**Six-wheeled unmanned ground vehicle: product brief**

**Who and why**
- Mountain rescue teams, forestry crews and estate managers move heavy kit over ground that is unsafe or slow for a driver.
- They need a load carrier with nobody on board, driven by radio or by its own navigation.

**What it must do**
- Carry 500 kg on a load floor of at least 1,800 × 1,000 mm. A Euro pallet (1,200 × 800 mm) is typical.
- Climb a 40 % slope fully laden, and stay parked there with all power off.
- Cross a 30 % side slope with a centred load whose middle is 250 mm above the floor.
- Let any wheel rise 80 mm, laden.
- Reach 45 km/h, and turn round in a yard 10 m wide.
- Work six hours away from mains power, and be ready again within ten minutes.
- Pull 5.8 kN at the hitch, and winch itself out with 8.8 kN.

**Limits**
- At most 3.5 m long, and 1.4 m wide when driving straight ahead.
- Load floor no higher than 1,050 mm; ground clearance at least 180 mm, laden.
- At most 650 kg empty, ready to run.

**Safety and surroundings**
- Anyone beside it, on either side, can stop it by hand.
- If the radio link is lost at top speed, it stands still within 5 s on level ground.
- Rain, mud, brush and stones, all year.

**Must fit**
- Hitch: 2 inch receiver with a 5/8 inch pin, SAE J684.
- 12 V electrics, to share the buyers' starter packs.
- Wear parts from ordinary trade stock.

**Making and price**
- 30 a year, at a middle price.
- The maker is a small welding and machining shop. It has no budget for press tools or moulds, and its deburring tumbler takes only small parts.

---

## What a tonne on soft ground asks

I budget 550 kg empty, so 1,050 kg laden: 10.3 kN, or 1.72 kN a wheel.

- **Climb:** 10.3 × 0.371 = 3.8 kN, plus 3 % rolling drag, makes 4.1 kN. On 25 inch tyres that is 1,300 Nm at the wheels.
- **Bump:** 3 g on one wheel, 5.2 kN.
- **Hard corner:** three outer wheels carry everything, 3.4 kN each. At a grip of 0.8 each takes 2.7 kN sideways.

## Four choices that fix the layout

| Choice | Taken | Rejected, and why |
|---|---|---|
| Steering | Steered front axle | Skid steering: with axles spread over 2.2 m, scrubbing takes 0.8 × 10.3 × 0.73 / 0.94 = 6.4 kN a side. The peak thrust is 2.8 kN a side |
| Energy | Petrol, 27 l tank | Battery: six hours at 4 kW is 24 kWh, about 200 kg of battery, and no ten-minute refill |
| Suspension | Double wishbones | Swing axles: on a 300 mm arm, an 80 mm rise tilts the wheel 15° |
| Deck | Plated in two halves | An open right half saves about 10 kg and leaves the battery isolator in reach from above, but it puts gaps of up to 370 mm in the brief's load floor |

The axles stand at 0, 765 and 2,200 mm. The close pair at the rear takes about three quarters of a centred payload. The long gap holds the engine, and the tank sits over the rear driveline.

## A frame built round three axle boxes

Two 40 × 40 × 2 keels run below and two 50 × 50 × 2 spars above. At each axle, two 5 mm bulkheads 194 mm apart hold the wishbone pivots, and side webs box them in. The final drive, 128 mm across, slides in through a 132 mm window. Knee braces cut the spars' longest span from 1,235 to 725 mm.

The deck's cross bearers are 50 × 25 × 2 tube. With the payload at 3 g on three of them, each sees 4.2 N/mm over a 390 mm overhang: 316 Nm on 2,368 mm³, or 133 MPa against 235. Lugs beside the bearers take the deck screws, so no hole weakens them over the spars.

The tail bar under the hitch has 4 mm walls. 5.8 kN in the middle of its 150 mm span bends it to 35 MPa. The pull acts 50 mm above the keels' middle, which bends each of them to 40 MPa.

With a pulley block the winch pulls up to 2 × 8.8 kN, and each half has its own way into the frame. The winch tray's half reaches the front portal tube through two bumper ties, 107 mm outside the axle webs: 4.4 kN × 107 mm on 5,690 mm³ is 83 MPa. The other half pulls at a 10 mm eye on the right keel, 25 mm above its middle: 29 MPa of tension and 60 of bending.

## Arms and half shafts that swing alike

Wishbones and half shafts are all 300 mm long and slope alike, so the shafts hardly plunge. The damper works at 0.47 of the wheel's travel. Its 150 N/mm spring therefore gives 150 × 0.47² = 33 N/mm at the wheel, a little more as it moves, and 500 kg sinks the deck about 25 mm. The 64 mm damper stroke allows 127 mm of bump at the front and 133 mm at the rear.

The pivots turn on acetal bushes over steel sleeves, which the bolts clamp.

## What each drive needs and gets

| Axis | Needs | Has |
|---|---|---|
| Wheels | 1,300 Nm to climb; (5.8 + 0.3) kN × 0.318 m = 1,940 Nm for the hitch pull | 400 Nm × 3.6 = 1,440 Nm rated, 1,764 peak |
| Steering rack | 2 × 0.8 × 1.72 kN × 0.11 m / 0.116 m = 2.6 kN | 3.3 kN rated, 4.4 peak |
| Service brake | 0.4 g: 4.1 kN | 2 kN on a 19 mm cylinder gives 71 bar; six 32 mm pistons hold about 6 kN |
| Parking brake | 3.8 kN × 0.318 m / 3.6 = 336 Nm | 2 × 0.35 × 9.5 kN × 0.075 m = 499 Nm |
| Winch | With the pulley block, on a full drum: 4.4 kN × 29.5 mm = 130 Nm; rope alone, on the first layer: 8.8 kN × 20.5 mm = 180 Nm | 180 Nm peak, 120 rated |

The tandem drives are spools. In a tight turn the front wheels travel about 17 % further (1 / cos 31°, the mean of both wheels' angles), so each has an overrunning clutch.

If one front wheel takes the whole rack force, 4.4 kN × 0.116 m = 510 Nm reaches its steering plate. Two 8 mm dowels, 24 mm apart, take that to the knuckle with 21 kN each: 266 MPa on average in their 10 mm seats. The peak at the seats' mouths has to be worked out.

The parking brake is clamped by springs and released by oil, so it holds without power.

## Thirty a year, without tools

| Pieces | Material | Process, and what it asks |
|---|---|---|
| Frame and deck tubes | S235; tail bar S355 | Sawn and drilled in jigs; straight lengths only |
| Bulkheads, drive trays | S355 | Laser; flat, then welded |
| Wishbones | S355 tube | Notched and welded; bush seats reamed afterwards |
| Carriers, knuckles | 7075-T6 | Milled from plate; a casting pattern would not pay |
| Hubs | 42CrMo4 | Turned, broached, ground |
| Ball and steering plates | S355, 12 mm | Laser; dowel holes and tapers reamed on the mill |
| Tie rods, sleeves | C45 | Turned |
| Brake discs | 420 stainless | Laser, hardened, ground |
| Skin, skids | 5052-H32, 2 to 4 mm | Laser and brake; flat facets |
| Sensor housing | PA12 | Printed in nylon powder |

The skin is too big for the tumbler, so the router breaks its edges.

Engine, final drives, half shafts, dampers, wheels, bearings, ball joints, rack, brake calipers and most of the electronics are bought, the running gear mostly from all-terrain-vehicle stock.

## Keeping wires, petrol and heat apart

The main loom runs in clips along the right spar, and the silencer hangs on the left. The fuel hose passes the engine on the right. The filler faces left, between the rear tyres. Brake hoses loop by way of the upper arms. The rear axle is one brake circuit; the other two axles share the second. The battery isolator stands at the open tail, where no load can cover it, with two capped studs for a starter pack.

A stop trip cuts ignition, fuel and winch, and brakes with the steering alive. After 4 s it cuts the steering and sets the parking brake. If it still rolls then, it can slide unsteered, so this step must be made to wait for standstill, unless the service brake fails.

## Building it, and getting back in

1. Weld and coat the lower frame.
2. Slide in the final drives; add engine, propeller shafts and parking brake.
3. Fit the wheel ends, steering, exhaust, cooling and winch.
4. Fit tank, battery and brake unit, then lower the deck on.
5. Add electronics, skin, bonnet and wheels.

Two latches open the bonnet without tools. Oil drains through holes in the skids. With wheel, caliper and nut off, a hub draws out by hand.

## The brief, line by line

| Target | Verdict |
|---|---|
| 500 kg | To be load-tested: the bearers see 133 MPa at 3 g. The wishbones' stress under the bump and corner loads must be worked out |
| Load floor | Met: 2,050 × 1,180 mm against 1,800 × 1,000, and 1,985 mm long behind the sensor housing, plated all over. Engine cooling must be tested, since hot air can't rise through the plates; the holes at the deck's head let some out |
| Length, width | Met: about 3,140 of 3,500 and 1,240 of 1,400 mm |
| Floor height | Met: 938 of 1,050 mm |
| Clearance | To be tested: 198 mm under the front ball joints, less what the laden tyres flatten. Their pressure must keep that to 18 mm at most |
| 650 kg | To be weighed: 550 kg budgeted, the right deck plate adds 10, and bought parts may add some 35 |
| 40 % climb | To be tested: the rated torque leaves little for losses, the peak more |
| Parking on it | To be tested: torque suffices, the grip of the four rear wheels decides. Facing downhill they carry least: the grip needed there must be worked out, and the front wheels braked too if the ground can't give it |
| 30 % side slope (17°) | To be tested: tipping estimated at 23° |
| 80 mm wheel rise | Met: about 100 mm left under a centred load |
| 45 km/h | To be tested: geared for 52 |
| 10 m yard | To be tested: 55 mm of rack on a 116 mm lever turns the outer wheel 28° and the inner one 34°; the deck's front corner then sweeps a circle of about 8.5 m |
| Six hours, quick refill | To be tested: 25 l × 8.9 kWh × 0.15 = 33 kWh, eight hours at 4 kW |
| Hitch, 5.8 kN | Sizes met, to SAE J684. Pull missed: the tail bar carries it, but the wheels give 1,764 / 0.318 = 5.5 kN at peak, less rolling drag. The low range must give (5.8 + 0.3) kN × 0.318 m / 3.6 = 539 Nm plus losses, not 490, and the shafts be checked for it. Only a laden vehicle can then pull this: empty, its tyres grip 0.8 × 550 kg × 9.81 = 4.3 kN |
| Winch, 8.8 kN | Missed until a pulley block and shackles join the parts list: 2 × 6.1 = 12.2 kN at peak torque and half the reach, with the rope's end on the front eye. On a full drum 8.8 kN takes 130 Nm, over the rated 120, so the maker must say how long the motor holds it. The rope alone gives 180 Nm / 29.5 mm = 6.1 kN on a full drum, and reaches 8.8 kN only at peak torque on the first layer |
| Hand stop | Missed at the tail: the one button on each side stands 2.3 m ahead of the rear axle. A second pair must go beside the tail |
| Stop in 5 s | To be tested: 14.5 m/s at 0.4 g, plus 0.3 s, is 4.0 s; wet grass will be slower, and where it gives less than 0.32 g the top speed must be cut |
| Weather | To be tested |
| 12 V | Met, with studs for a starter pack at the tail |
| Trade spares | Missed in part: brake discs, pivot bushes and sleeves come from us. Hubs and pivots must be altered to take stock ones |
| No press tools or moulds | Met: the processes above need neither |
| Price | Not costed: parts and hours must be priced before release |

One weak spot stays open: the spool axles scrub turf in tight turns. The buyers must be asked whether their ground bears it; if not, the tandem needs differentials.

## A one-sided load can still tip it

With the whole load on one side it tips at an estimated 14°, so a full load must be centred. Travel sensors on the dampers, read with the inertial unit, must keep the parking brake on until it is; how far off centre is safe on 17° has to be worked out.

The model below has neither these sensors nor the other changes asked for above. All of them hold up its release.

design.py (build123d, millimetres) builds the pieces and their assembly, and ends with product, the parts list, where each made piece names the folder of its shop programs. Its other words: bodies: what moves as one, the first standing still; joins: how the copies of a body hold; joints: a tree, each at 0 in the pose drawn; stops: copies that meet at the end of a range; loops: pins that close a linkage; couples: gears, screws, belts and cables; rolls: how it runs on the floor; springs: their two ends; cables: drawn only; order: each copy with the way it comes from, and how far; show: about six seconds of the product at work; along: threaded on before the wire is fixed; carries: the load of its use; yearly: how many are made in a year; spec: the ratings, loads, sizes and flows of such a product; drives: what moves each axis; tools: tool points with their payload; tolerances: datums, sizes and fits that matter, by piece. Part 1 of 5:

FILE: design.py
"""Six-wheel-drive uncrewed load carrier. x to its right, y forward, z up; the origin is on the ground under the rear axle."""

import math
from collections import defaultdict

from build123d import *


X, Y, Z = Vector(1, 0, 0), Vector(0, 1, 0), Vector(0, 0, 1)
SIDES = (1, -1)  # right, left
CUT = Mode.SUBTRACT

# ---------------------------------------------------------------- sizes: wheels and hubs
WHEEL_R = 317.5
REAR, MIDDLE, FRONT = AXLES = (0, 765, 2200)
BEAD_R, LIP_R, LUG_DEPTH = 152, 165, 16  # 12 inch bead seat
REAR_WHEEL = dict(x=470, tyre=125, bead=100, crown=315.7)  # 25x10-12: middle plane, half widths, radius at the middle of a lug
FRONT_WHEEL = dict(x=490, tyre=100, bead=76, crown=316.6)  # 25x8-12
TREAD_PITCHES, SPOKES = 17, 6
HUB_X, STUD_CIRCLE, STUDS = 508, 110, 4  # hub face 4 x 110, M10
HUB_FLANGE_D, HUB_FLANGE_T, HUB_PILOT_D, HUB_PILOT_H = 136, 10, 60, 8
DISC_D, DISC_T, DISC_SEAT_D = 190, 4, 70
STUD_HOLE, STUD_HEAD_D, STUD_L, DISC_CIRCLE = 10.3, 18, 38, 100  # knurled studs; the disc has four screws of its own
BEARING_X, BEARING_ID, BEARING_OD, BEARING_W = 447, 30, 55, 32  # DAC 30550032
BEARING_SEAT = BEARING_OD - 0.06  # a press fit that stays tight in warm aluminium
HUB_SEAT = BEARING_ID - 0.01  # ground h6: the nut clamps the inner rings, and with it off the hub draws out by hand
SHOULDER_D, CLIP_D, CLIP_T = 40, 58, 2  # DIN 472 55 x 2
SPLINE_D, SPLINE_ROOT, SPLINE_TEETH = 22, 19.5, 16
CARRIER_X0, CARRIER_X1, CARRIER_HALF, CARRIER_BORE = 440, 484, 38, 48
CARRIER_X = (CARRIER_X0 + CARRIER_X1) / 2
LUG_Y, LUG_Z, LUG_R, LUG_T, PISTON_Y = 72, 36, 11, 16, 84  # brake caliper

# ---------------------------------------------------------------- sizes: suspension and steering
ARM, DROOP = 300, 9  # arms and half shafts are equally long and slope alike, so nothing plunges
ARM_OUT, ARM_DOWN = ARM * math.cos(math.radians(DROOP)), ARM * math.sin(math.radians(DROOP))
ARM_WAY = Vector(ARM_OUT, 0, -ARM_DOWN) / ARM
ARM_UP = ARM_WAY.cross(Y)
AXLE_Z = WHEEL_R + ARM_DOWN
CV_X, CV_R = 400, 36
CV_IN = CV_X - ARM_OUT
REAR_PIVOT_Z, BALL_Z, KINGPIN = 72, 97, 8  # above and below the wheel's centre; lean in degrees
BALL_LEAN = BALL_Z * math.tan(math.radians(KINGPIN))
PIVOT_GAP, PIVOT_TUBE_D, PIVOT_TUBE_BORE, PIVOT_TUBE_L, PIVOT_HOLE = 194, 32, 22, 187, 12.5
BUSH_OD, BUSH_ID, BUSH_L, BUSH_FLANGE_D, BUSH_FLANGE_T = 24, 18.25, 24, 30, 3
BUSH_PRESS, BUSH_SEAT, SLEEVE_D, SLEEVE_BORE = 0.1, BUSH_L + 2, 18, 13  # a pressed bush closes by its interference, and its flange is captive
CARRIER_GAP, CARRIER_W, EYE_D, EYE_L = 60, 53, 32, 30
SLEEVE_PLAY = 0.4  # each sleeve is this much shorter than its fork, whose faces are masked from the coat; the bolt closes it
LEG_D, LEG_WALL, BRACE_D, LEG_SPREAD = 28, 3, 25, 72
REAR_LEG_END, FRONT_LEG_END = (CARRIER_GAP + EYE_L) / 2, 10
RIB_T, RIB_DEPTH, BRACE_RIB_DEPTH = 5, 40, 16  # under the upper arms, deepest at the damper
CUP_D, CUP_H, CUP_BORE, BALL_RISE = 54, 30, 40, 27
ARM_BALL = dict(ball=27, neck=14, taper=16, swing=25)  # studs of the wishbones; swing: degrees each way
ROD_BALL = dict(ball=24, neck=11, taper=14, swing=30)  # studs of the tie rods, which swing furthest at full lock in droop
TAPER = 1 / 8  # of the studs' seats
SOCKET_D, BALL_CLIP_BORE, BALL_CLIP_T = CUP_BORE + 0.09, 37.5, 1.75  # over its knurl; DIN 471 40 x 1.75
UPRIGHT_HALF, BALL_PLATE_T, PLATE_SCREW_Y = 58, 12, 22
DOWEL_D, DOWEL_L, DOWEL_X = 8, 20, 12  # hardened, m6; two in each ball plate carry the steering torque
DOWEL_POSITION = 0.02  # the zone of each dowel hole; a pair is spotted, drilled and reamed in one set-up on the mill
DAMPER, DAMPER_OUT, DAMPER_IN, DAMPER_TOP = 400, 21, 64, 825  # between eyes; stroke from ride height
REAR_DAMPER_AT, FRONT_DAMPER_AT, DAMPER_RISE, LOW_EYE_W, TOP_EYE_W, TAB_T = 140, 152, 32, 26, 40, 4
EYE_PLAY, EYE_SLEEVE_D = 1.4, 16  # each damper eye turns on a sleeve that its bolt clamps
# Main springs of 150 N/mm give 36 and 40 N/mm at the wheels and 51 kNm/rad in roll: laden, the deck sinks about 25, and leans 3 degrees on a 30 % side slope.
# A helper spring under each is shut at ride height, and keeps it seated in droop.
SPRING_D, SPRING_WIRE, SPRING_COILS, SPRING_SEAT, HELPER_L, SPRING_L = 82, 14, 8, 95, 22, 228  # fitted lengths at ride height, unladen
HORN = Vector(379, -116, WHEEL_R + BALL_Z)  # outer ball of the tie rod, clear of the rim's lip
RACK_EYE = Vector(140, -162, AXLE_Z + BALL_Z)  # its inner ball
RACK_Z, RACK_HALF, RACK_TRAVEL, PINION_R, PINION_Y = RACK_EYE.Z + BALL_RISE + 6, 68, 55, 18, -27
RACK_POSE = 16
TIE_ROD_D, TIE_ROD_L, TIE_ROD_THREAD = 20, 160, 26
TIE_FLATS, TIE_FLATS_L, TIE_FLATS_AT = 17, 24, 30  # for a spanner; they lie toward the outer end, whose thread is the right-hand one
TAP_ROOM, RING_EDGE = 4, 0.5  # drilled hole under a thread; broken edges of turned pieces


def outer_pivot(axle, level):
    """Where the lower (-1) or upper (1) arm of a right-hand wheel holds its carrier."""
    if axle == FRONT:
        return Vector(CV_X - level * BALL_LEAN, axle, WHEEL_R + level * BALL_Z)
    return Vector(CARRIER_X, axle, WHEEL_R + level * REAR_PIVOT_Z)


def inner_pivot(axle, level):
    return outer_pivot(axle, level) - ARM_WAY * ARM


def damper_eyes(axle):
    low = inner_pivot(axle, 1) + ARM_WAY * (FRONT_DAMPER_AT if axle == FRONT else REAR_DAMPER_AT) + ARM_UP * DAMPER_RISE
    return low, Vector(low.X - math.sqrt(DAMPER**2 - (DAMPER_TOP - low.Z) ** 2), axle, DAMPER_TOP)


def arm_range(axle):
    """Bump (negative) and droop of a right-hand arm, as far as the damper's stroke lets it."""
    crank, base = (eye - inner_pivot(axle, 1) for eye in damper_eyes(axle))
    angle = lambda length: math.degrees(math.acos((crank.dot(crank) + base.dot(base) - length**2) / (2 * crank.length * base.length)))
    return [round(angle(DAMPER + stroke) - angle(DAMPER), 2) for stroke in (-DAMPER_IN, DAMPER_OUT)]


# ---------------------------------------------------------------- sizes: driveline and engine bay
FINAL_RATIO, HYPOID, DRIVE_HALF, DRIVE_SIDE = 3.6, 33, 125, 62
DRIVE_Z = AXLE_Z + HYPOID
FLANGE_D, FLANGE_T, FLANGE_CIRCLE, SPIGOT_D, SPIGOT_H = 90, 10, 70, 47, 2.5  # four M10 screws hold 790 Nm by friction
PARK_DISC_D, PARK_DISC_T, PARK_EAR_T = 180, 5, 10
ENGINE_Y, ENGINE_HALF = (MIDDLE + FRONT) / 2, 300
MOUNT_X, MOUNT_Y, MOUNT_H, GEARBOX_TOP = 130, 250, 30, 232
PORT = Vector(0, ENGINE_Y + 237, DRIVE_Z + 333)  # exhaust port
PIPE_D, PIPE_WALL, PIPE_R, PIPE_OUT, PIPE_BACK, SILENCER_X = 35, 1.5, 70, 55, 190, -275
GASKET_T, TAIL_PIPE = 1.5, Vector(0, -525, -75)  # the outlet, from the silencer's inlet
TANK_HALF, TANK_Y0, TANK_Y1, TANK_Z0, SHELF_Z = 145, 140, 625, 452, 680
PUMP = Vector(-85, 578, SHELF_Z)
# The tank is filled from the left, between the tandem's tyres, away from load, electrics and exhaust
FILLER, FILLER_WAY, FILLER_L = Vector(12 - TANK_HALF, (TANK_Y0 + TANK_Y1) / 2, 605), (-X).rotate(Axis.Y, 20), 290
BATTERY, BATTERY_SIZE = Vector(-45, 280, SHELF_Z), (170, 208, 150)
MASTER, BRAKE_STROKE = Vector(100, 385, SHELF_Z + 36), 25

# ---------------------------------------------------------------- sizes: lower frame
BOX_25, BOX_30, BOX_40, BOX_50, BOX_60 = (25, 25, 2), (30, 30, 2), (40, 40, 2), (50, 50, 2), (60, 60, 4)  # wide, high, wall
FLAT_25, FLAT_30 = (50, 25, 2), (50, 30, 3)
HEAVY_40 = (40, 40, 4)  # the tail bar, which keeps its square under the hitch
KEEL_X, KEEL_Z0, KEEL_Z1, KEEL_Y0, KEEL_Y1 = 75, 250, 290, -150, 2400
KEEL_Z = (KEEL_Z0 + KEEL_Z1) / 2
BULKHEAD_T, WINDOW_HALF, WINDOW_Z1, TRAY_Z, TRAY_T = 5, 66, 470, 278, 8
WEB_T, WEB_HOLE = 4, 92
EAR_WEB_X, EAR_WEB_Z = 180, 268  # its outer edge and top, just under the lower pivot
PORTAL_Y, PORTAL_HALF, PORTAL_Z0, PORTAL_Z1 = 100, 205, 510, 540
PORTAL_Z = (PORTAL_Z0 + PORTAL_Z1) / 2
SPAR_X, SPAR_Z0, SPAR_Z1, SPAR_Y0, SPAR_Y1 = 175, 860, 910, -192, 2680
SPAR_Z = (SPAR_Z0 + SPAR_Z1) / 2
UPRIGHT_W, UPRIGHT_T, UPRIGHT_HOLE, UPRIGHT_PITCH, UPRIGHT_HOLES = 50, 3, 18, 42, 7
KNEE_RUN, SILL_X, SILL_Y0, SILL_Y1 = 230, 185, 1080, 1865
RADIATOR_Y, BUMPER_Y, BUMPER_KNEE, WINCH_Y, WINCH_Z = 2490, 2665, 490, 2590, 475
HITCH_L, HITCH_PIN, HITCH_STOP_T, LASH_X, LASH_T, LASH_LEAN = 140, 16.5, 4, 185, 8, 25
SKID_T = 4
PLUG_HEAD, PLUG_L = 3, 14  # plugs in the open tube ends
DRAIN_D, DRAIN_IN = 8, 45  # under both ends of each tube that has open holes

# ---------------------------------------------------------------- sizes: deck and body
DECK_Z, DECK_HALF, DECK_Y0, DECK_Y1, TUBE = 935, 615, -195, 2510, 25
DECK_MID, EDGE_X, STRINGER_X = DECK_Z - TUBE / 2, DECK_HALF - TUBE / 2, 530
RAIL_Z, RAIL_RAKE = 1045, 80
POST_Y0, POST_PITCH, POSTS = 290, 420, 5
POST_YS = [POST_Y0 + k * POST_PITCH for k in range(POSTS)]
TAIL_Y = DECK_Y0 + TUBE / 2
BEARER_YS = [(DECK_Y0 + POST_Y0) / 2, *POST_YS]  # one over the rear axle, and one at each pair of posts
HEAD_Y, PLATE_T, PANEL_T = 1860, 3, 2  # rear face of the cross rail
HEAD_HOLE, HEAD_PITCH = 30, 62
EDGE_BREAK = 0.3  # on both faces, at the open edges of the aluminium skin, grilles and skids; cut by their programs, and too small to draw
STUB, AERIAL_T = Vector(570, 1760, RAIL_Z), 5
SENSOR, SENSOR_SIZE, SENSOR_EAR = Vector(-455, HEAD_Y - PLATE_T, 1005), (92, 66, 112), 8
HOOP_TOP, HOOP_LOW = Vector(495, DECK_Y0 + 19, SPAR_Z1), Vector(400, -310, 715)
PANEL_X0, PANEL_X1 = SILL_X + 20 + PANEL_T, STRINGER_X - 15  # at the sill's top and under the deck
ARCH_Z, ARCH_Y = 796, SILL_Y1 - 10  # over the tandem and behind the front tyres, which clear them by 25 or more at full bump and lock
PANEL_EDGE = [(-180, SPAR_Z1), (-230, ARCH_Z), (950, ARCH_Z), (1030, 675), (SILL_Y0, 560), (SILL_Y0, KEEL_Z1), (ARCH_Y, KEEL_Z1), (ARCH_Y, 650), (1850, 740),
    (1925, 800), (2470, 805)]
NOSE_TOP, NOSE_LOW, CHEEK_TIP = Vector(310, 2715, DECK_Z - 3), Vector(270, 2810, 675), Vector(DECK_HALF + 3, DECK_Y1 + 6, DECK_Z - 3)
NOSE_HOLE, NOSE_PITCH, NOSE_ROWS = 80, 105, ((830, 5), (755, 4))  # height and holes of each row
BROW = Vector(310, 2585, RAIL_Z + PANEL_T)
DOME_Z, LATCH_X, STOP = 885, 280, Vector(DECK_HALF - TUBE, 2325, 980)
HINGE, HINGE_HALF, BONNET_OPEN = Vector(330, HEAD_Y + TUBE + 4, RAIL_Z + 8), 30, 110  # the bonnet opens past upright, on to the hinges' stops
GRILLE_X, GRILLE_SLOT, GRILLE_PITCH = 210, 7, 13
BOX, BOX_SIZE, BOX_WALL = Vector(370, 2100, DECK_Z + PLATE_T), (240, 160, 72), 3
BOARD_L, BOARD_W, BOARD_T, BOARD_INSET, BOARD_RISE = 150, 100, 1.6, 5, 10

PANEL_OUT = Vector(SPAR_Z1 - KEEL_Z1, 0, PANEL_X0 - PANEL_X1).normalized()
NOSE_OUT = X.cross(NOSE_TOP - NOSE_LOW).normalized() * -1
NOSE_UP = X.cross(NOSE_OUT)
CHEEK_OUT = (CHEEK_TIP - NOSE_TOP).cross(NOSE_LOW - NOSE_TOP).normalized()
CHEEK_ALONG = (CHEEK_TIP - NOSE_TOP).normalized()


def hand(point, side):
    """A point or direction of the right side, on the given side."""
    point = Vector(point)
    return Vector(side * point.X, point.Y, point.Z)


def both(points):
    return [hand(p, side) for side in SIDES for p in points]


def on_nose(x, z):
    return Vector(x, NOSE_TOP.Y - (z - NOSE_TOP.Z) * NOSE_OUT.Z / NOSE_OUT.Y, z)


def on_cheek(x, z):
    return Vector(x, NOSE_TOP.Y - ((x - NOSE_TOP.X) * CHEEK_OUT.X + (z - NOSE_TOP.Z) * CHEEK_OUT.Z) / CHEEK_OUT.Y, z)


def panel_x(z):
    return PANEL_X0 + (PANEL_X1 - PANEL_X0) * (z - KEEL_Z1) / (SPAR_Z1 - KEEL_Z1)


def circle_of(diameter, count, start=45):
    return [Vector(diameter / 2, 0, 0).rotate(Axis.Z, start + 360 * k / count) for k in range(count)]


# ---------------------------------------------------------------- sizes: where the screws are
NUT_M6, NUT_M8 = 9, 11  # holes for rivet nuts
PLATE_FIX_X = (60, 470)
PANEL_SEAMS, SEAM_GAP = (930, 2010), 2  # each side is three panels
PANEL_TOP_FIX = [Vector(STRINGER_X, y, SPAR_Z1) for y in (-100, 385, 870, 990, 1470, 1930, 2070, 2400)]
PANEL_LOW_FIX = [Vector(SILL_X + 20, y, KEEL_Z) for y in (SILL_Y0 + 60, (SILL_Y0 + SILL_Y1) / 2, SILL_Y1 - 60)]
NOSE_FIX_Z = DECK_Z - 21
NOSE_FIX = [on_nose(x, NOSE_FIX_Z) for x in (-215, 215)]
STAY_FIX, STAY_T, STAY_L = on_nose(250, 700), 3, 150
CHEEK_TOP_FIX = [on_cheek(x, NOSE_FIX_Z) for x in (345, 560)]
CHEEK_LOW_FIX = [on_cheek(288, 705), on_cheek(422, 772)]
HINGE_RAIL_FIX = [Vector(HINGE.X + x, HEAD_Y + TUBE / 2, RAIL_Z) for x in (-19, 19)]
HINGE_BONNET_FIX = [Vector(p.X, HINGE.Y + 23, RAIL_Z + PANEL_T) for p in HINGE_RAIL_FIX]
DECK_LUG_T, DECK_LUG_OUT = 5, 22  # lugs beside the cross members, so that no hole weakens them over the spars
DECK_FIX = [Vector(SPAR_X, y, SPAR_Z1) for y in (DECK_Y0 + TUBE + DECK_LUG_OUT, *(y - 25 - DECK_LUG_OUT for y in BEARER_YS))]
GRILLE_FIX = [Vector(x, RADIATOR_Y + 15, z) for x, z in ((220, PORTAL_Z1 + 15), (220, SPAR_Z0 - 15), (440, SPAR_Z1 - 15))]
TRAY_FIX = [Vector(x, y, DECK_Z) for x in (-PLATE_FIX_X[1], PLATE_FIX_X[1]) for y in (POST_YS[-1], DECK_Y1 - TUBE / 2)]
SHELF_FIX = [Vector(SPAR_X, y, PORTAL_Z1) for y in (210, 555)]
PORTAL_FIX_X, RADIATOR_FIX_X = 66, 120
CLIP_FIX = [Vector(SPAR_X - 25, 980 + 240 * k, SPAR_Z) for k in range(5)]
CLIPS = {1: CLIP_FIX, -1: CLIP_FIX[3:]}  # on the right and the left spar
SILENCER_FIX = [Vector(-SPAR_X - 25, p.Y, SPAR_Z) for p in CLIP_FIX[1:3]]
SKIDS = {"Rear skid": (KEEL_X + 20, KEEL_Y0, SILL_Y0 - 3), "Belly skid": (SILL_X + 20, SILL_Y0, SILL_Y1),
    "Front skid": (KEEL_X + 20, SILL_Y1 + 3, KEEL_Y1)}  # half width, from, to
SKID_FIX = {name: [Vector(KEEL_X, y, KEEL_Z0) for y in (y0 + 25, (y0 + y1) // 2, y1 - 25)] for name, (_, y0, y1) in SKIDS.items()}
DRIVE_FIX = [Vector(x, y, 0) for x in (-28, 28) for y in (-50, 50)]
EAR_T, SOCKET_L = 3, 10
ISOLATOR_HALF, ISOLATOR_Z = 110, 650  # its bracket stands over the release unit, at the open tail, where no load covers it
ISOLATOR_FIX = both([(130, REAR - PORTAL_Y, PORTAL_Z1)])
# Boxed units on two screws: middle of the base, size, which way the ears point, and the sockets on each face
UNITS = {
    "Fuse box": (Vector(-85, 470, SHELF_Z), (104, 84, 50), Y, [(Z, 4, -26), (Z, 3, 26), (Z, 2, 0)]),
    "Isolator": (Vector(0, REAR - PORTAL_Y, ISOLATOR_Z), (120, 56, 55), X, [(Y, 3, 14), (Y, 2, 38)]),
    "Stop contactor": (Vector(5, 470, SHELF_Z), (56, 80, 60), Y, [(Z, 2, -26), (Z, 2, 26), (Z, 2, 0), (Y, 1, 42)]),
    "Release unit": (Vector(0, REAR - PORTAL_Y, PORTAL_Z1), (170, 64, 85), X, [(-Y, 1, 30), (Y, 1, 60)]),
    "Navigation computer": (Vector(-380, 2140, BOX.Z), (200, 150, 65), X, [(-Y, 4, 30), (Y, 3, 30)]),
    "Radio": (Vector(-380, 2400, BOX.Z), (150, 110, 40), X, [(-Y, 2, 18), (Y, 1, 18)]),
    "Stop receiver": (Vector(330, 2390, BOX.Z), (140, 90, 50), X, [(-Y, 3, 36), (Y, 1, 18)]),
    "Header tank": (Vector(60, 2415, BOX.Z), (150, 90, 66), X, []),
    "Steering driver": (Vector(55, 2215, BOX.Z), (130, 90, 50), X, [(-Y, 3, 36), (Y, 1, 30)]),
    "Engine controller": (Vector(-125, 2225, BOX.Z), (140, 110, 50), X, [(-Y, 4, 36), (Y, 3, 30)]),
}


def ears(size, way):
    return [way * s * (Vector(size).dot(way) / 2 + 10) for s in (1, -1)]


def sockets(size, rows):
    """Foot and direction of each socket. A row is (face, count, its y on the top or its z on a side)."""
    foot = lambda out, at: Vector(0, at, size[2]) if out == Z else Vector(0, out.Y * size[1] / 2, at)
    return [(foot(out, at) + X * 24 * (k - (count - 1) / 2), out) for out, count, at in rows for k in range(count)]


UNIT_FIX = {name: [at + ear for ear in ears(size, way)] for name, (at, size, way, _) in UNITS.items()}
STRAP_T, STRAP_FOOT, PAD_D, PAD_T, PAD_SQUEEZE = 3, 30, 20, 5, 1
STRAP_FIX = [BATTERY + Y * s * (BATTERY_SIZE[1] / 2 + STRAP_FOOT - 6) for s in (1, -1)]
BRAKE_FIX = [Vector(MASTER.X + x, MASTER.Y + y, SHELF_Z) for y in (70, 130) for x in (-31, 31)]
BOX_FIX = [BOX + ear for ear in ears(BOX_SIZE, Y)]
SHELF_HOLES = [*(p for points in UNIT_FIX.values() for p in points if p.Z == SHELF_Z), *STRAP_FIX, *BRAKE_FIX]
TRAY_HOLES = [*(p for points in UNIT_FIX.values() for p in points if p.Z == BOX.Z), *BOX_FIX]
GROMMETS, GROMMET_D = [Vector(x, 2068, BOX.Z) for x in (115, 45, -115)], 44
HEADER, HEADER_SPIGOTS, SPIGOT_DROP = UNITS["Header tank"][0], ((50, 16), (0, 6), (-50, 6)), 18  # x and size: filling hose, two bleeds
BOARD_FIX = [Vector(a * (BOARD_L / 2 - BOARD_INSET), b * (BOARD_W / 2 - BOARD_INSET), 0) for a in SIDES for b in SIDES]
LID_FIX = [Vector(a * (BOX_SIZE[0] / 2 - 8), b * (BOX_SIZE[1] / 2 - 8), 0) for a in SIDES for b in SIDES]
GLAND_YS, GLAND_Z, PLUG_X = (-42, -14, 14, 42), 42, -56
SENSOR_WAY, SENSOR_WAY_D = SENSOR - Z * 12, 18
SENSOR_FIX = [Vector(s * (SENSOR_SIZE[0] / 2 + 7), 0, 4) for s in SIDES]


# ---------------------------------------------------------------- features that many pieces share
def rod(a, b, d, mode=Mode.ADD):
    """A round boss, or with CUT a hole, from a to b."""
    a, b = Vector(a), Vector(b)
    add(Solid.make_cylinder(d / 2, (b - a).length, Plane(a, z_dir=b - a)), mode=mode)


def holes(points, way, d, depth, above=0):
    """Holes that start at the points and go against way."""
    add([Solid.make_cylinder(d / 2, depth + above, Plane(Vector(p) + way * above, z_dir=-way)) for p in points], mode=CUT)


def block(low, high, r=0, along=Axis.Z, mode=Mode.ADD):
    """A box between two corners, with its edges along one axis rounded."""
    box = Solid.make_box(*(Vector(high) - Vector(low)), Plane(Vector(low)))
    add(box.fillet(r, box.edges().filter_by(along)) if r else box, mode=mode)


def outline(points, plane=Plane.XY):
    """A sketch through corners (u, v); (u, v, r) rounds that corner."""
    with BuildSketch(plane) as sketch:
        with BuildLine():
            Polyline(*(p[:2] for p in points), close=True)
        make_face()
        for u, v, r in (p for p in points if len(p) == 3):
            fillet(sketch.vertices().sort_by_distance((u, v, 0))[0], r)
    return sketch.sketch


def prism(points, plane, amount, mode=Mode.ADD):
    extrude(outline(points, plane), amount, dir=plane.z_dir, mode=mode)


def spun(points, mode=Mode.ADD):
    """Revolves a half section (radius, z) about z."""
    revolve(outline(points, Plane.XZ), Axis.Z, mode=mode)


def ring(outside, bore, z0, z1, edge=RING_EDGE):
    """The half section of a ring whose four edges are broken."""
    a, b = bore / 2, outside / 2
    return [(a + edge, z0), (b - edge, z0), (b, z0 + edge), (b, z1 - edge), (b - edge, z1), (a + edge, z1), (a, z1 - edge), (a, z0 + edge)]


def mirrored(half):
    """A symmetric outline from its right half."""
    return [*half, *((-p[0], *p[1:]) for p in reversed(half))]


def serration(play=0.0):
    return [tuple(Vector((SPLINE_ROOT if k % 2 else SPLINE_D) / 2 - play, 0, 0).rotate(Axis.Z, 180 * k / SPLINE_TEETH))[:2] for k in range(2 * SPLINE_TEETH)]


def fold(facets, t, r):
    """Sheet folded to flat facets, whose corners run anticlockwise seen from outside; the metal lies inside them.
    A facet is bent from the first earlier one that shares an edge with it; other shared edges stay open seams."""
    facets = [[Vector(p) for p in facet] for facet in facets]
    turning = lambda f: sum((a.cross(b) for a, b in zip(f, f[1:] + f[:1])), Vector()).normalized()
    normals, faces, bends = [turning(f) for f in facets], [Face(Wire.make_polygon(f)) for f in facets], []
    sides = [list(zip(f, f[1:] + f[:1])) for f in facets]
    for child in range(1, len(facets)):
        shared = [(k, a, b) for k in range(child) for a, b in sides[k] if (b, a) in sides[child]]
        for count, (parent, a, b) in enumerate(shared):
            along = (b - a).normalized()
            angle = normals[parent].get_angle(normals[child])
            outward = normals[parent].cross(normals[child]).dot(along) > 0
            back = (r + t * outward) * math.tan(math.radians(angle / 2)) if count == 0 else t
            for k, way in ((parent, along), (child, -along)):
                inward, past = normals[k].cross(way), along * (4 * back + t)
                faces[k] = (faces[k] - Face(Wire.make_polygon([a - past - inward * t, b + past - inward * t, b + past + inward * back,
                    a - past + inward * back]))).faces()[0]
            if count == 0:
                bends.append((parent, child, a, b, angle, outward, back))
    solids = [Solid.extrude(face, -normal * t) for face, normal in zip(faces, normals)]
    for parent, child, a, b, angle, outward, back in bends:
        along, normal = (b - a).normalized(), normals[parent]
        lines = [(parent, a + normal.cross(along) * back), (child, a - normals[child].cross(along) * back)]
        spans = [[(Vector(v) - a).dot(along) for v in faces[k].vertices() if (Vector(v) - on).cross(along).length < 1e-4] for k, on in lines]
        p, q = (lines[0][1] + along * s for s in (max(0, *map(min, spans)), min((b - a).length, *map(max, spans))))
        axis = Axis(p - normal * (r + t), along) if outward else Axis(p + normal * r, -along)
        solids.append(Solid.revolve(Face(Wire.make_polygon([p, q, q - normal * t, p - normal * t])), angle, axis))
    add(solids)


def strip(path, half, across):
    """The facets of a strip of even width that follows a path."""
    path = [Vector(p) for p in path]
    return [[a - across * half, b - across * half, b + across * half, a + across * half] for a, b in zip(path, path[1:])]


def seat(at, z=Z, x=None, side=1, even="y"):
    """The place of a piece whose own z and x lie along these. On side -1 it is the mirror place, for a piece that is symmetric along its own axis `even`."""
    plane = Plane(Vector(at), x_dir=x, z_dir=z)
    flip = lambda axis: -1 if side < 0 and even == axis else 1
    return Location(Plane(hand(plane.origin, side), x_dir=hand(plane.x_dir, side) * flip("x"), z_dir=hand(plane.z_dir, side) * flip("z")))


class Tube:
    """A length of box tube from a to b on the vehicle. start, end: what its cuts are square to; drilled: (points, outward, diameter, depth)."""

    def __init__(self, section, a, b, up=Z, start=None, end=None, drilled=()):
        a, b = Vector(a), Vector(b)
        self.section, self.length, self.way, self.drilled = section, (b - a).length, (b - a).normalized(), drilled
        self.plane = Plane(a, x_dir=self.way, z_dir=up - self.way * up.dot(self.way))
        self.cuts = [self.own(self.way if cut is None else cut * math.copysign(1, cut.dot(self.way))) for cut in (start, end)]

    def own(self, direction):
        return Vector(*(direction.dot(axis) for axis in (self.plane.x_dir, self.plane.y_dir, self.plane.z_dir)))

    def place(self, side=1, even="y", shift=(0, 0, 0)):
        return seat(self.plane.origin + Vector(shift), self.plane.z_dir, self.way, side, even)


def sawn(tube):
    wide, high, wall = tube.section
    with BuildPart() as part:
        with BuildSketch(Plane.YZ.offset(-2 * wide)):
            RectangleRounded(wide, high, 1.5 * wall)
            RectangleRounded(wide - 2 * wall, high - 2 * wall, 0.5 * wall, mode=CUT)
        extrude(amount=tube.length + 4 * wide)
        split(bisect_by=Plane((0, 0, 0), z_dir=tube.cuts[0]), keep=Keep.TOP)
        split(bisect_by=Plane((tube.length, 0, 0), z_dir=tube.cuts[1]), keep=Keep.BOTTOM)
        for points, outward, d, depth in tube.drilled:
            holes([tube.own(Vector(p) - tube.plane.origin) for p in points], tube.own(outward), d, depth, above=1)
    return part.part


def mitre(a, corner, b):
    return (Vector(corner) - Vector(a)).normalized() + (Vector(b) - Vector(corner)).normalized()


# ---------------------------------------------------------------- lower frame: welded steel
WALL = 4  # a hole of this depth passes one wall
KEEL = Tube(BOX_40, (KEEL_X, KEEL_Y0, KEEL_Z), (KEEL_X, KEEL_Y1, KEEL_Z), drilled=[([p for points in SKID_FIX.values() for p in points], -Z, NUT_M6, WALL)])
KEEL_END = Tube(BOX_40, (-SPAR_X - 20, KEEL_Y1 + 20, KEEL_Z), (SPAR_X + 20, KEEL_Y1 + 20, KEEL_Z))
TAIL_BAR = Tube(HEAVY_40, (-KEEL_X - 20, KEEL_Y0 - 20, KEEL_Z), (KEEL_X + 20, KEEL_Y0 - 20, KEEL_Z))
HITCH = Tube(BOX_60, (0, KEEL_Y0, KEEL_Z1 + 30), (0, KEEL_Y0 - HITCH_L, KEEL_Z1 + 30),
    drilled=[([(30, KEEL_Y0 - HITCH_L + 63.5, KEEL_Z1 + 30)], X, HITCH_PIN, 61)])  # 2 inch receiver for a 5/8 inch pin, SAE J684
OUTRIGGER = Tube(BOX_40, (KEEL_X + 20, ENGINE_Y, KEEL_Z), (SILL_X - 20, ENGINE_Y, KEEL_Z), drilled=[([(MOUNT_X, ENGINE_Y, KEEL_Z1)], Z, NUT_M8, WALL)])
SILL = Tube(BOX_40, (SILL_X, SILL_Y0, KEEL_Z), (SILL_X, SILL_Y1, KEEL_Z), drilled=[(PANEL_LOW_FIX, X, NUT_M6, WALL)])
PORTAL = Tube(FLAT_30, (-PORTAL_HALF, 0, PORTAL_Z), (PORTAL_HALF, 0, PORTAL_Z), start=X + Z, end=X - Z,
    drilled=[([Z * PORTAL_Z1], Z, NUT_M6, WALL)])  # its ends are undercut, for the tie rods at full bump and lock
CRUSH_D, CRUSH_CHAMFER = 20, 2  # tubes for the bolts of parking caliper and steering rack, welded in their chamfers and dressed flush


def bolted_portal(axle, *drilled):
    """The portal tube behind an axle, drilled through for two crush tubes."""
    y = axle - PORTAL_Y
    return Tube(FLAT_30, (-PORTAL_HALF, y, PORTAL_Z), (PORTAL_HALF, y, PORTAL_Z), start=X + Z, end=X - Z,
        drilled=[(both([(PORTAL_FIX_X, y - 25, PORTAL_Z)]), -Y, CRUSH_D + 0.2, 51), *drilled])


TAIL_PORTAL = bolted_portal(REAR, (UNIT_FIX["Release unit"] + ISOLATOR_FIX, Z, NUT_M6, WALL))
RACK_PORTAL = bolted_portal(FRONT)
TIE = Tube(BOX_30, (SPAR_X, REAR + PORTAL_Y + 25, PORTAL_Z), (SPAR_X, MIDDLE - PORTAL_Y - 25, PORTAL_Z), drilled=[(SHELF_FIX, Z, NUT_M6, WALL)])
SPAR = Tube(BOX_50, (SPAR_X, SPAR_Y0, SPAR_Z), (SPAR_X, SPAR_Y1, SPAR_Z),
    drilled=[(DECK_FIX, Z, NUT_M8, WALL), (CLIP_FIX, -X, NUT_M8, 51),
    ([(SPAR_X, y, SPAR_Z0) for y in (SPAR_Y0 + DRAIN_IN, SPAR_Y1 - DRAIN_IN)], -Z, DRAIN_D, WALL)])
BRIDGE = Tube(BOX_40, (25 - SPAR_X, 0, SPAR_Z), (SPAR_X - 25, 0, SPAR_Z))
KNEE = Tube(BOX_30, (SPAR_X, 25, PORTAL_Z1 + 35), (SPAR_X, 25 + KNEE_RUN, SPAR_Z0), start=Y, end=Z)
BUMPER_PATH = [Vector(SPAR_X, BUMPER_Y, SPAR_Z0), Vector(SPAR_X, BUMPER_Y, BUMPER_KNEE), Vector(SPAR_X, KEEL_Y1 + 40, KEEL_Z)]
BUMPER_POST = Tube(BOX_30, *BUMPER_PATH[:2], up=Y, end=mitre(*BUMPER_PATH))
BUMPER_STRUT = Tube(BOX_30, *BUMPER_PATH[1:], start=mitre(*BUMPER_PATH), end=Y)
BUMPER_TIE = Tube(BOX_30, (SPAR_X, FRONT + PORTAL_Y + 25, PORTAL_Z), (SPAR_X, BUMPER_Y - 15, PORTAL_Z))
RADIATOR_ZS = (PORTAL_Z1 + 15, SPAR_Z0 - 15)
RADIATOR_BAR = Tube(BOX_30, (-232, RADIATOR_Y, 0), (232, RADIATOR_Y, 0),
    drilled=[(both([(x, RADIATOR_Y + 15, 0) for x in (RADIATOR_FIX_X, GRILLE_FIX[0].X)]), Y, NUT_M6, WALL)])
DECK_ARM = Tube(BOX_30, (SPAR_X + 25, RADIATOR_Y, SPAR_Z1 - 15), (485, RADIATOR_Y, SPAR_Z1 - 15), drilled=[(GRILLE_FIX[2:], Y, NUT_M6, WALL)])
FRONT_BRACE = Tube(BOX_25, (210, RADIATOR_Y, PORTAL_Z1 + 30), (450, RADIATOR_Y, SPAR_Z1 - 30), start=Z, end=Z)


def make_keel(): return sawn(KEEL)
def make_keel_end(): return sawn(KEEL_END)
def make_tail_bar(): return sawn(TAIL_BAR)
def make_hitch_receiver(): return sawn(HITCH)
def make_outrigger(): return sawn(OUTRIGGER)
def make_sill(): return sawn(SILL)
def make_portal_tube(): return sawn(PORTAL)
def make_tail_portal(): return sawn(TAIL_PORTAL)
def make_rack_portal(): return sawn(RACK_PORTAL)
def make_tandem_tie(): return sawn(TIE)
def make_spar(): return sawn(SPAR)
def make_bridge(): return sawn(BRIDGE)
def make_knee_brace(): return sawn(KNEE)
def make_bumper_post(): return sawn(BUMPER_POST)
def make_bumper_strut(): return sawn(BUMPER_STRUT)
def make_bumper_tie(): return sawn(BUMPER_TIE)
def make_radiator_bar(): return sawn(RADIATOR_BAR)
def make_deck_arm(): return sawn(DECK_ARM)
def make_front_brace(): return sawn(FRONT_BRACE)


def bulkhead(axle):
    """Carries the four arm pivots of an axle; the final drive slides in through its window."""
    low, high = inner_pivot(axle, -1), inner_pivot(axle, 1)
    edge, notch = low.X + 23, [(KEEL_X - 20, KEEL_Z0), (KEEL_X - 20, KEEL_Z1), (KEEL_X + 20, KEEL_Z1), (KEEL_X + 20, KEEL_Z0)]
    flank = [(edge, KEEL_Z0, 8), (edge, low.Z + 30, 20), (high.X + 10, AXLE_Z, 40)] if axle == FRONT else [(edge, KEEL_Z0, 15),
        (edge, low.Z + 25, 20), (edge - 35, AXLE_Z, 40)]
    with BuildPart() as part:
        prism(mirrored([*notch, *flank, (high.X + 23, high.Z - 25, 20), (high.X + 23, PORTAL_Z0)]), Plane.XY, BULKHEAD_T)
        prism(mirrored([(KEEL_X - 27, TRAY_Z - 2, 3), (KEEL_X - 27, KEEL_Z1 + 12, 6), (WINDOW_HALF, KEEL_Z1 + 22, 10), (WINDOW_HALF, WINDOW_Z1, 25)]), Plane.XY,
            BULKHEAD_T, CUT)
        holes(both([(p.X, p.Z, BULKHEAD_T) for p in (low, high)]), Z, PIVOT_HOLE, BULKHEAD_T)
    return part.part


def make_tandem_bulkhead(): return bulkhead(REAR)
def make_front_bulkhead(): return bulkhead(FRONT)


def make_axle_web():
    """Boxes an axle's two bulkheads in, from the keel up to the portal tubes; a half shaft passes through it."""
    with BuildPart() as part:
        block((-PIVOT_GAP / 2, KEEL_Z1, -WEB_T / 2), (PIVOT_GAP / 2, PORTAL_Z0, WEB_T / 2))
        holes([(0, AXLE_Z, WEB_T / 2)], Z, WEB_HOLE, WEB_T)
    return part.part


def make_ear_web():
    """Ties the ears of a tandem axle's lower pivot to the keel, and takes the braking force along the bolt."""
    with BuildPart() as part:
        block((KEEL_X + 20, -PIVOT_GAP / 2, -WEB_T), (EAR_WEB_X, PIVOT_GAP / 2, 0))
        holes([(KEEL_X + 55, y, 0) for y in (-35, 35)], Z, 30, WEB_T)  # mud falls through
    return part.part


def make_hitch_stop():
    """Shuts the receiver's inner end, so that no shank reaches the parking disc."""
    half = BOX_60[0] / 2 - 2
    with BuildPart() as part:
        block((-half, -half, 0), (half, half, HITCH_STOP_T), 4)
    return part.part


FRONT_EYE_T = 10


def make_front_eye():
    """Lies on the right keel and the keel end, with its hole at the origin; it holds the rope's end when the winch pulls through a block."""
    with BuildPart() as part:
        prism(mirrored([(15, -108), (15, -25), (22, -10), (22, 22, 20)]), Plane.XY, FRONT_EYE_T)
        holes([(0, 0, FRONT_EYE_T)], Z, 18, FRONT_EYE_T)
    return part.part


def make_tube_plug(section):
    """Its head lies on the tube's end, at z = 0."""
    half, inside = section[0] / 2, section[0] / 2 - section[2]
    with BuildPart() as part:
        block((-half, -half, 0), (half, half, PLUG_HEAD), 3)
        block((-inside, -inside, -PLUG_L), (inside, inside, 0), section[2] / 2)
        block((2 - inside, 2 - inside, -PLUG_L), (inside - 2, inside - 2, 0), mode=CUT)
    return part.part


def make_drive_tray():
    with BuildPart() as part:
        block((20 - KEEL_X, -75, -TRAY_T), (KEEL_X - 20, 75, 0), 4)
        holes(DRIVE_FIX, Z, 11, TRAY_T)
        holes([(0, 0, 0)], Z, 30, TRAY_T)  # oil drain
    return part.part


def make_upright():
    """A perforated channel, open toward its own y."""
    half, high = UPRIGHT_W / 2, SPAR_Z0 - PORTAL_Z1
    levels = [(k - (UPRIGHT_HOLES - 1) / 2) * UPRIGHT_PITCH for k in range(UPRIGHT_HOLES)]
    with BuildPart() as part:
        fold(strip([(-half, half, 0), (-half, -half, 0), (half, -half, 0), (half, half, 0)], high / 2, Z), UPRIGHT_T, UPRIGHT_T)
        holes([(half, 5, z) for z in levels], X, UPRIGHT_HOLE, UPRIGHT_W)
    return part.part


def make_lashing_eye():
    """Its foot lies on the rear portal tube, at y = 0; the eye leans back."""
    lean, knee = Z.rotate(Axis.X, LASH_LEAN), Vector(0, -LASH_T, 38)
    out, tip = lean.cross(-X), knee + lean * 84
    shoulders = [tip + X * 24 - lean * 12, tip + X * 12, tip - X * 12, tip - X * 24 - lean * 12]
    with BuildPart() as part:
        fold([strip([(0, -LASH_T, -14), knee], 24, -X)[0], [knee - X * 24, knee + X * 24, *shoulders]], LASH_T, LASH_T + 1)
        with BuildSketch(Plane(knee + lean * 48, x_dir=lean, z_dir=out)):
            SlotOverall(46, 24)
        extrude(amount=-LASH_T, mode=CUT)
    return part.part


def damper_yoke(axle):
    """Two of these flank the bridge tube and hold the upper damper eyes between them."""
    eye, top, inside = damper_eyes(axle)[1], SPAR_Z + 12, SPAR_X - 26
    ear = [(eye.X + 20, eye.Z - 17, 10)] if axle == FRONT else [(eye.X - 90, SPAR_Z0, 10), (eye.X - 20, eye.Z - 17, 10), (eye.X + 20, eye.Z - 17, 10)]
    shoulder = [(eye.X + 45, SPAR_Z0 - 15, 30), (inside - 4, SPAR_Z0)] if axle == FRONT else [(eye.X + 20, SPAR_Z0), (inside - 4, SPAR_Z0, 3)]
    with BuildPart() as part:
        prism(mirrored([*ear, *shoulder, (inside - 4, top, 4)]), Plane.XY, TAB_T)
        holes(both([(eye.X, eye.Z, TAB_T)]), Z, 10.5, TAB_T)
    return part.part


def make_tandem_yoke(): return damper_yoke(REAR)
def make_front_yoke(): return damper_yoke(FRONT)


WINCH_T, WINCH_FRONT, WINCH_FIX, FAIRLEAD_FIX = 6, 60, [Vector(x, y, 0) for x in (-62, 62) for y in (-30, 22)], both([(84, 0, 50)])


def make_winch_tray():
    """Its side walls are welded to the bumper ties, level with the rope; the front wall carries the fairlead."""
    x, y, corner = SPAR_X - 15, WINCH_FRONT, 19
    floor = [Vector(u, v, -WINCH_T) for u, v in reversed(mirrored([(x - corner, -y), (x, corner - y), (x, y - corner), (x - corner, y)]))]
    wall = lambda a, b, high: [floor[b], floor[a], floor[a] + Z * high, floor[b] + Z * high]
    with BuildPart() as part:
        fold([floor, wall(1, 2, 66), wall(5, 6, 66), wall(7, 0, 46), wall(3, 4, 98)], WINCH_T, 10)
        holes(WINCH_FIX, Z, 9, WINCH_T)
        holes([p + Y * WINCH_FRONT for p in FAIRLEAD_FIX], Y, 9, WINCH_T)
        block((-55, WINCH_FRONT - WINCH_T, 34), (55, WINCH_FRONT, 66), 10, Axis.Y, CUT)
    return part.part


def skid(name):
    half, y0, y1 = SKIDS[name]
    with BuildPart() as part:
        block((-half, y0, -SKID_T), (half, y1, 0), 10)
        holes([p - Z * KEEL_Z0 for p in both(SKID_FIX[name])], Z, 6.6, SKID_T)
        holes([(0, y, 0) for y in (*AXLES, ENGINE_Y) if y0 < y < y1], Z, 40, SKID_T)  # oil drains
    return part.part


def make_rear_skid(): return skid("Rear skid")
def make_belly_skid(): return skid("Belly skid")
def make_front_skid(): return skid("Front skid")


CRADLE_T, SHELF_T, GUARD_T, GUARD_HALF = 3, 3, 2, 66


def make_tank_cradle():
    half = [(TANK_HALF + 2, TANK_Z0), (TANK_HALF + 2, PORTAL_Z1 + CRADLE_T), (SPAR_X + 15, PORTAL_Z1 + CRADLE_T)]
    with BuildPart() as part:
        fold(strip([(-x, 0, z) for x, z in reversed(half)] + [(x, 0, z) for x, z in half], 20, Y), CRADLE_T, CRADLE_T)
        holes(both([(SHELF_FIX[0].X, 0, PORTAL_Z1 + CRADLE_T)]), Z, 7, CRADLE_T)
    return part.part


def make_tank_guard():
    """A steel tunnel under the cradles, between the tank and the propeller shaft with both its joints."""
    half, middle = [(GUARD_HALF, TANK_Z0 - CRADLE_T), (GUARD_HALF, DRIVE_Z - 10)], (TANK_Y0 + TANK_Y1) / 2
    with BuildPart() as part:
        fold(strip([(-x, middle, z) for x, z in reversed(half)] + [(x, middle, z) for x, z in half], (TANK_Y1 - TANK_Y0) / 2, Y), GUARD_T, GUARD_T + 1)
    return part.part


def make_shelf():
    """Holds the tank down in its cradles, and carries battery, fuses and brake unit."""
    foot = PORTAL_Z1 + CRADLE_T + SHELF_T
    half = [(TANK_HALF + 7, SHELF_Z), (TANK_HALF + 7, foot), (SPAR_X + 15, foot)]
    middle = (TANK_Y0 + TANK_Y1) / 2
    with BuildPart() as part:
        fold(strip([(-x, middle, z) for x, z in reversed(half)] + [(x, middle, z) for x, z in half], (TANK_Y1 - TANK_Y0) / 2 + 2, Y), SHELF_T, SHELF_T + 1)
        holes([Vector(p.X, p.Y, foot) for p in both(SHELF_FIX)], Z, 7, SHELF_T)
        holes(SHELF_HOLES, Z, NUT_M6, SHELF_T)
        holes([PUMP], Z, 64, SHELF_T)
        holes([(-half[0][0], FILLER.Y, FILLER.Z + 6)], -X, 72, SHELF_T)
    return part.part


def make_isolator_bracket():
    """Stands on the tail portal, over the release unit."""
    foot, y = PORTAL_Z1 + SHELF_T, REAR - PORTAL_Y
    half = [(ISOLATOR_HALF, ISOLATOR_Z), (ISOLATOR_HALF, foot), (ISOLATOR_HALF + 36, foot)]
    with BuildPart() as part:
        fold(strip([(-x, y, z) for x, z in reversed(half)] + [(x, y, z) for x, z in half], 28, Y), SHELF_T, SHELF_T + 1)
        holes([p + Z * SHELF_T for p in ISOLATOR_FIX], Z, 7, SHELF_T)
        holes(UNIT_FIX["Isolator"], Z, NUT_M6, SHELF_T)
    return part.part


def make_battery_strap():
    """Presses on the battery through two rubber pads; it has two feet, and two tabs that hold the battery sideways."""
    x, y, top = BATTERY_SIZE[0] / 2 + STRAP_T + 1, BATTERY_SIZE[1] / 2 + STRAP_T + 1, BATTERY_SIZE[2] + PAD_T - PAD_SQUEEZE + STRAP_T
    quarter = [Vector(x, -20, top), Vector(x, 20, top), Vector(20, 20, top), Vector(20, y, top), Vector(-20, y, top), Vector(-20, 20, top)]
    cross = quarter + [p.rotate(Axis.Z, 180) for p in quarter]
    down = lambda a, b, by: [b, a, a + by, b + by]
    legs = [down(*cross[k : k + 2], Z * (STRAP_T - top)) for k in (3, 9)]
    feet = [down(*leg[2:], Y * s * STRAP_FOOT) for leg, s in zip(legs, SIDES)]
    with BuildPart() as part:
        fold([cross, *legs, *feet, *(down(*cross[k : k + 2], -Z * 30) for k in (0, 6))], STRAP_T, STRAP_T)
        holes([p - BATTERY + Z * STRAP_T for p in STRAP_FIX], Z, 7, STRAP_T)
    return part.part


# ---------------------------------------------------------------- deck frame: welded steel
INSIDE_X = STRINGER_X - TUBE / 2
RAIL_MID = RAIL_Z - TUBE / 2
plate_holes = lambda y: (both([(x, y, DECK_Z) for x in PLATE_FIX_X]), Z, NUT_M6, WALL)
EDGE = Tube(BOX_25, (EDGE_X, TAIL_Y, DECK_MID), (EDGE_X, DECK_Y1 - TUBE / 2, DECK_MID), start=X + Y, end=Y - X)

END = Tube(BOX_25, (-EDGE_X, TAIL_Y, DECK_MID), (EDGE_X, TAIL_Y, DECK_MID), start=X - Y, end=X + Y,
    drilled=[plate_holes(TAIL_Y), (both([(DECK_HALF - DRAIN_IN, TAIL_Y, SPAR_Z1)]), -Z, DRAIN_D, WALL)])  # through the mitres it drains the deck's edges too
STRINGER = Tube(BOX_25, (STRINGER_X, DECK_Y0 + TUBE, DECK_MID), (STRINGER_X, DECK_Y1 - TUBE, DECK_MID), drilled=[(PANEL_TOP_FIX, -Z, NUT_M6, WALL)])
BEARER = Tube(FLAT_25, (-INSIDE_X, 0, DECK_MID), (INSIDE_X, 0, DECK_MID),
    drilled=[plate_holes(0), (both([(INSIDE_X - 20, 0, SPAR_Z1)]), -Z, DRAIN_D, WALL)])  # it drains at both ends
BEARER_END = Tube(FLAT_25, (STRINGER_X + TUBE / 2, 0, DECK_MID), (DECK_HALF - TUBE, 0, DECK_MID))
SPINE = Tube(BOX_25, (0, 25, DECK_MID), (0, POST_PITCH - 25, DECK_MID))
TAIL_SPINE = Tube(BOX_25, (0, DECK_Y0 + TUBE, DECK_MID), (0, BEARER_YS[0] - 25, DECK_MID))
RAIL_PATH = [Vector(EDGE_X, DECK_Y0 + 18, DECK_Z), Vector(EDGE_X, DECK_Y0 + RAIL_RAKE + 10, RAIL_MID), Vector(EDGE_X, DECK_Y1 - RAIL_RAKE - 10, RAIL_MID),
    Vector(EDGE_X, DECK_Y1 - 18, DECK_Z)]
RAIL = Tube(BOX_25, *RAIL_PATH[1:3], start=mitre(*RAIL_PATH[:3]), end=mitre(*RAIL_PATH[1:]))
RAIL_END = Tube(BOX_25, *RAIL_PATH[:2], start=Z, end=mitre(*RAIL_PATH[:3]))
POST = Tube(BOX_25, (EDGE_X, 0, DECK_Z), (EDGE_X, 0, RAIL_Z - TUBE), up=Y)
CROSS_RAIL = Tube(BOX_25, (TUBE - DECK_HALF, HEAD_Y + TUBE / 2, RAIL_MID), (DECK_HALF - TUBE, HEAD_Y + TUBE / 2, RAIL_MID),
    drilled=[(both(HINGE_RAIL_FIX), Z, NUT_M6, WALL)])
HOOP_PATH = [HOOP_TOP, HOOP_LOW, hand(HOOP_LOW, -1)]
HOOP_OUT = X.cross(HOOP_TOP - HOOP_LOW).normalized()
HOOP_BAR = Tube(BOX_25, hand(HOOP_LOW, -1), HOOP_LOW, up=HOOP_OUT, start=hand(mitre(*HOOP_PATH), -1), end=mitre(*HOOP_PATH))
HOOP_SIDES = {s: Tube(BOX_25, hand(HOOP_TOP, s), hand(HOOP_LOW, s), up=HOOP_OUT, start=Z, end=hand(mitre(*HOOP_PATH), s)) for s in SIDES}
NOSE_EDGE = (NOSE_TOP - NOSE_LOW).normalized()
NOSE_SEAM = NOSE_OUT - CHEEK_OUT  # square to the plane that halves the nose's corner


def behind(point, outward, depth, way, plane_at, plane_normal):
    """Where the axis of a tube that lies under a screw meets a plane."""
    on = point - outward * (depth + TUBE / 2)
    return on + way * ((plane_at - on).dot(plane_normal) / way.dot(plane_normal))


NOSE_CORNER = behind(NOSE_FIX[1], NOSE_OUT, PANEL_T, X, NOSE_TOP, NOSE_SEAM)
NOSE_BAR = Tube(BOX_25, hand(NOSE_CORNER, -1), NOSE_CORNER, up=NOSE_OUT, start=hand(NOSE_SEAM, -1), end=NOSE_SEAM,
    drilled=[([p - NOSE_OUT * PANEL_T for p in NOSE_FIX], NOSE_OUT, NUT_M6, WALL)])
CHEEK_ENDS = [behind(CHEEK_TOP_FIX[0], CHEEK_OUT, 0, CHEEK_ALONG, *plane) for plane in ((NOSE_TOP, NOSE_SEAM), (Y * DECK_Y1, Y))]
CHEEK_BARS = {s: Tube(BOX_25, *(hand(p, s) for p in CHEEK_ENDS), up=hand(CHEEK_OUT, s), start=hand(NOSE_SEAM, s), end=Y,
    drilled=[([hand(p, s) for p in CHEEK_TOP_FIX], hand(CHEEK_OUT, s), NUT_M6, WALL)]) for s in SIDES}


def make_deck_edge(): return sawn(EDGE)
def make_deck_end(): return sawn(END)
def make_stringer(): return sawn(STRINGER)
def make_bearer(): return sawn(BEARER)
def make_bearer_end(): return sawn(BEARER_END)
def make_spine(): return sawn(SPINE)
def make_tail_spine(): return sawn(TAIL_SPINE)
def make_rail(): return sawn(RAIL)
def make_rail_end(): return sawn(RAIL_END)
def make_rail_post(): return sawn(POST)
def make_cross_rail(): return sawn(CROSS_RAIL)
def make_hoop_bar(): return sawn(HOOP_BAR)
def make_right_hoop_leg(): return sawn(HOOP_SIDES[1])
def make_left_hoop_leg(): return sawn(HOOP_SIDES[-1])
def make_nose_bar(): return sawn(NOSE_BAR)
def make_right_cheek_bar(): return sawn(CHEEK_BARS[1])
def make_left_cheek_bar(): return sawn(CHEEK_BARS[-1])


def make_deck_lug():
    """Its screw is at the origin; the edge toward y is welded to a cross member."""
    with BuildPart() as part:
        prism(mirrored([(18, -15, 8), (25, DECK_LUG_OUT)]), Plane.XY, DECK_LUG_T)
        holes([Vector()], -Z, 9, DECK_LUG_T)
    return part.part


def make_aerial_tab():
    reach = DECK_HALF - TUBE - STUB.X
    with BuildPart() as part:
        prism([(reach, -22), (reach, 22), (-18, 22, 12), (-18, -22, 12)], Plane.XY.offset(-AERIAL_T - 4), AERIAL_T)
        holes([(0, 0, -4)], Z, 16.5, AERIAL_T)
    return part.part


def make_bay_side():
    """Closes the front bay between deck and rail, and carries a stop button."""
    with BuildPart() as part:
        prism([(HEAD_Y + TUBE + 2, DECK_Z - 8), (DECK_Y1 - TUBE - 2, DECK_Z - 8), (DECK_Y1 - TUBE - 2, DECK_Z + 10), (DECK_Y1 - RAIL_RAKE - 15, RAIL_Z - 12),
            (HEAD_Y + TUBE + 2, RAIL_Z - 12)], Plane.XY.offset(-1), PANEL_T)
        block((POST_YS[-1] - 32, DECK_Z - 9, -1), (POST_YS[-1] + 32, DECK_Z + 4, 1), mode=CUT)
        block((DECK_Y1 - TUBE - 12, DECK_Z - 9, -1), (DECK_Y1, DECK_Z + 4, 1), mode=CUT)
        holes([(STOP.Y, STOP.Z, 1)], Z, 22.5, PANEL_T)  # IEC 60947-5-1 panel hole
    return part.part
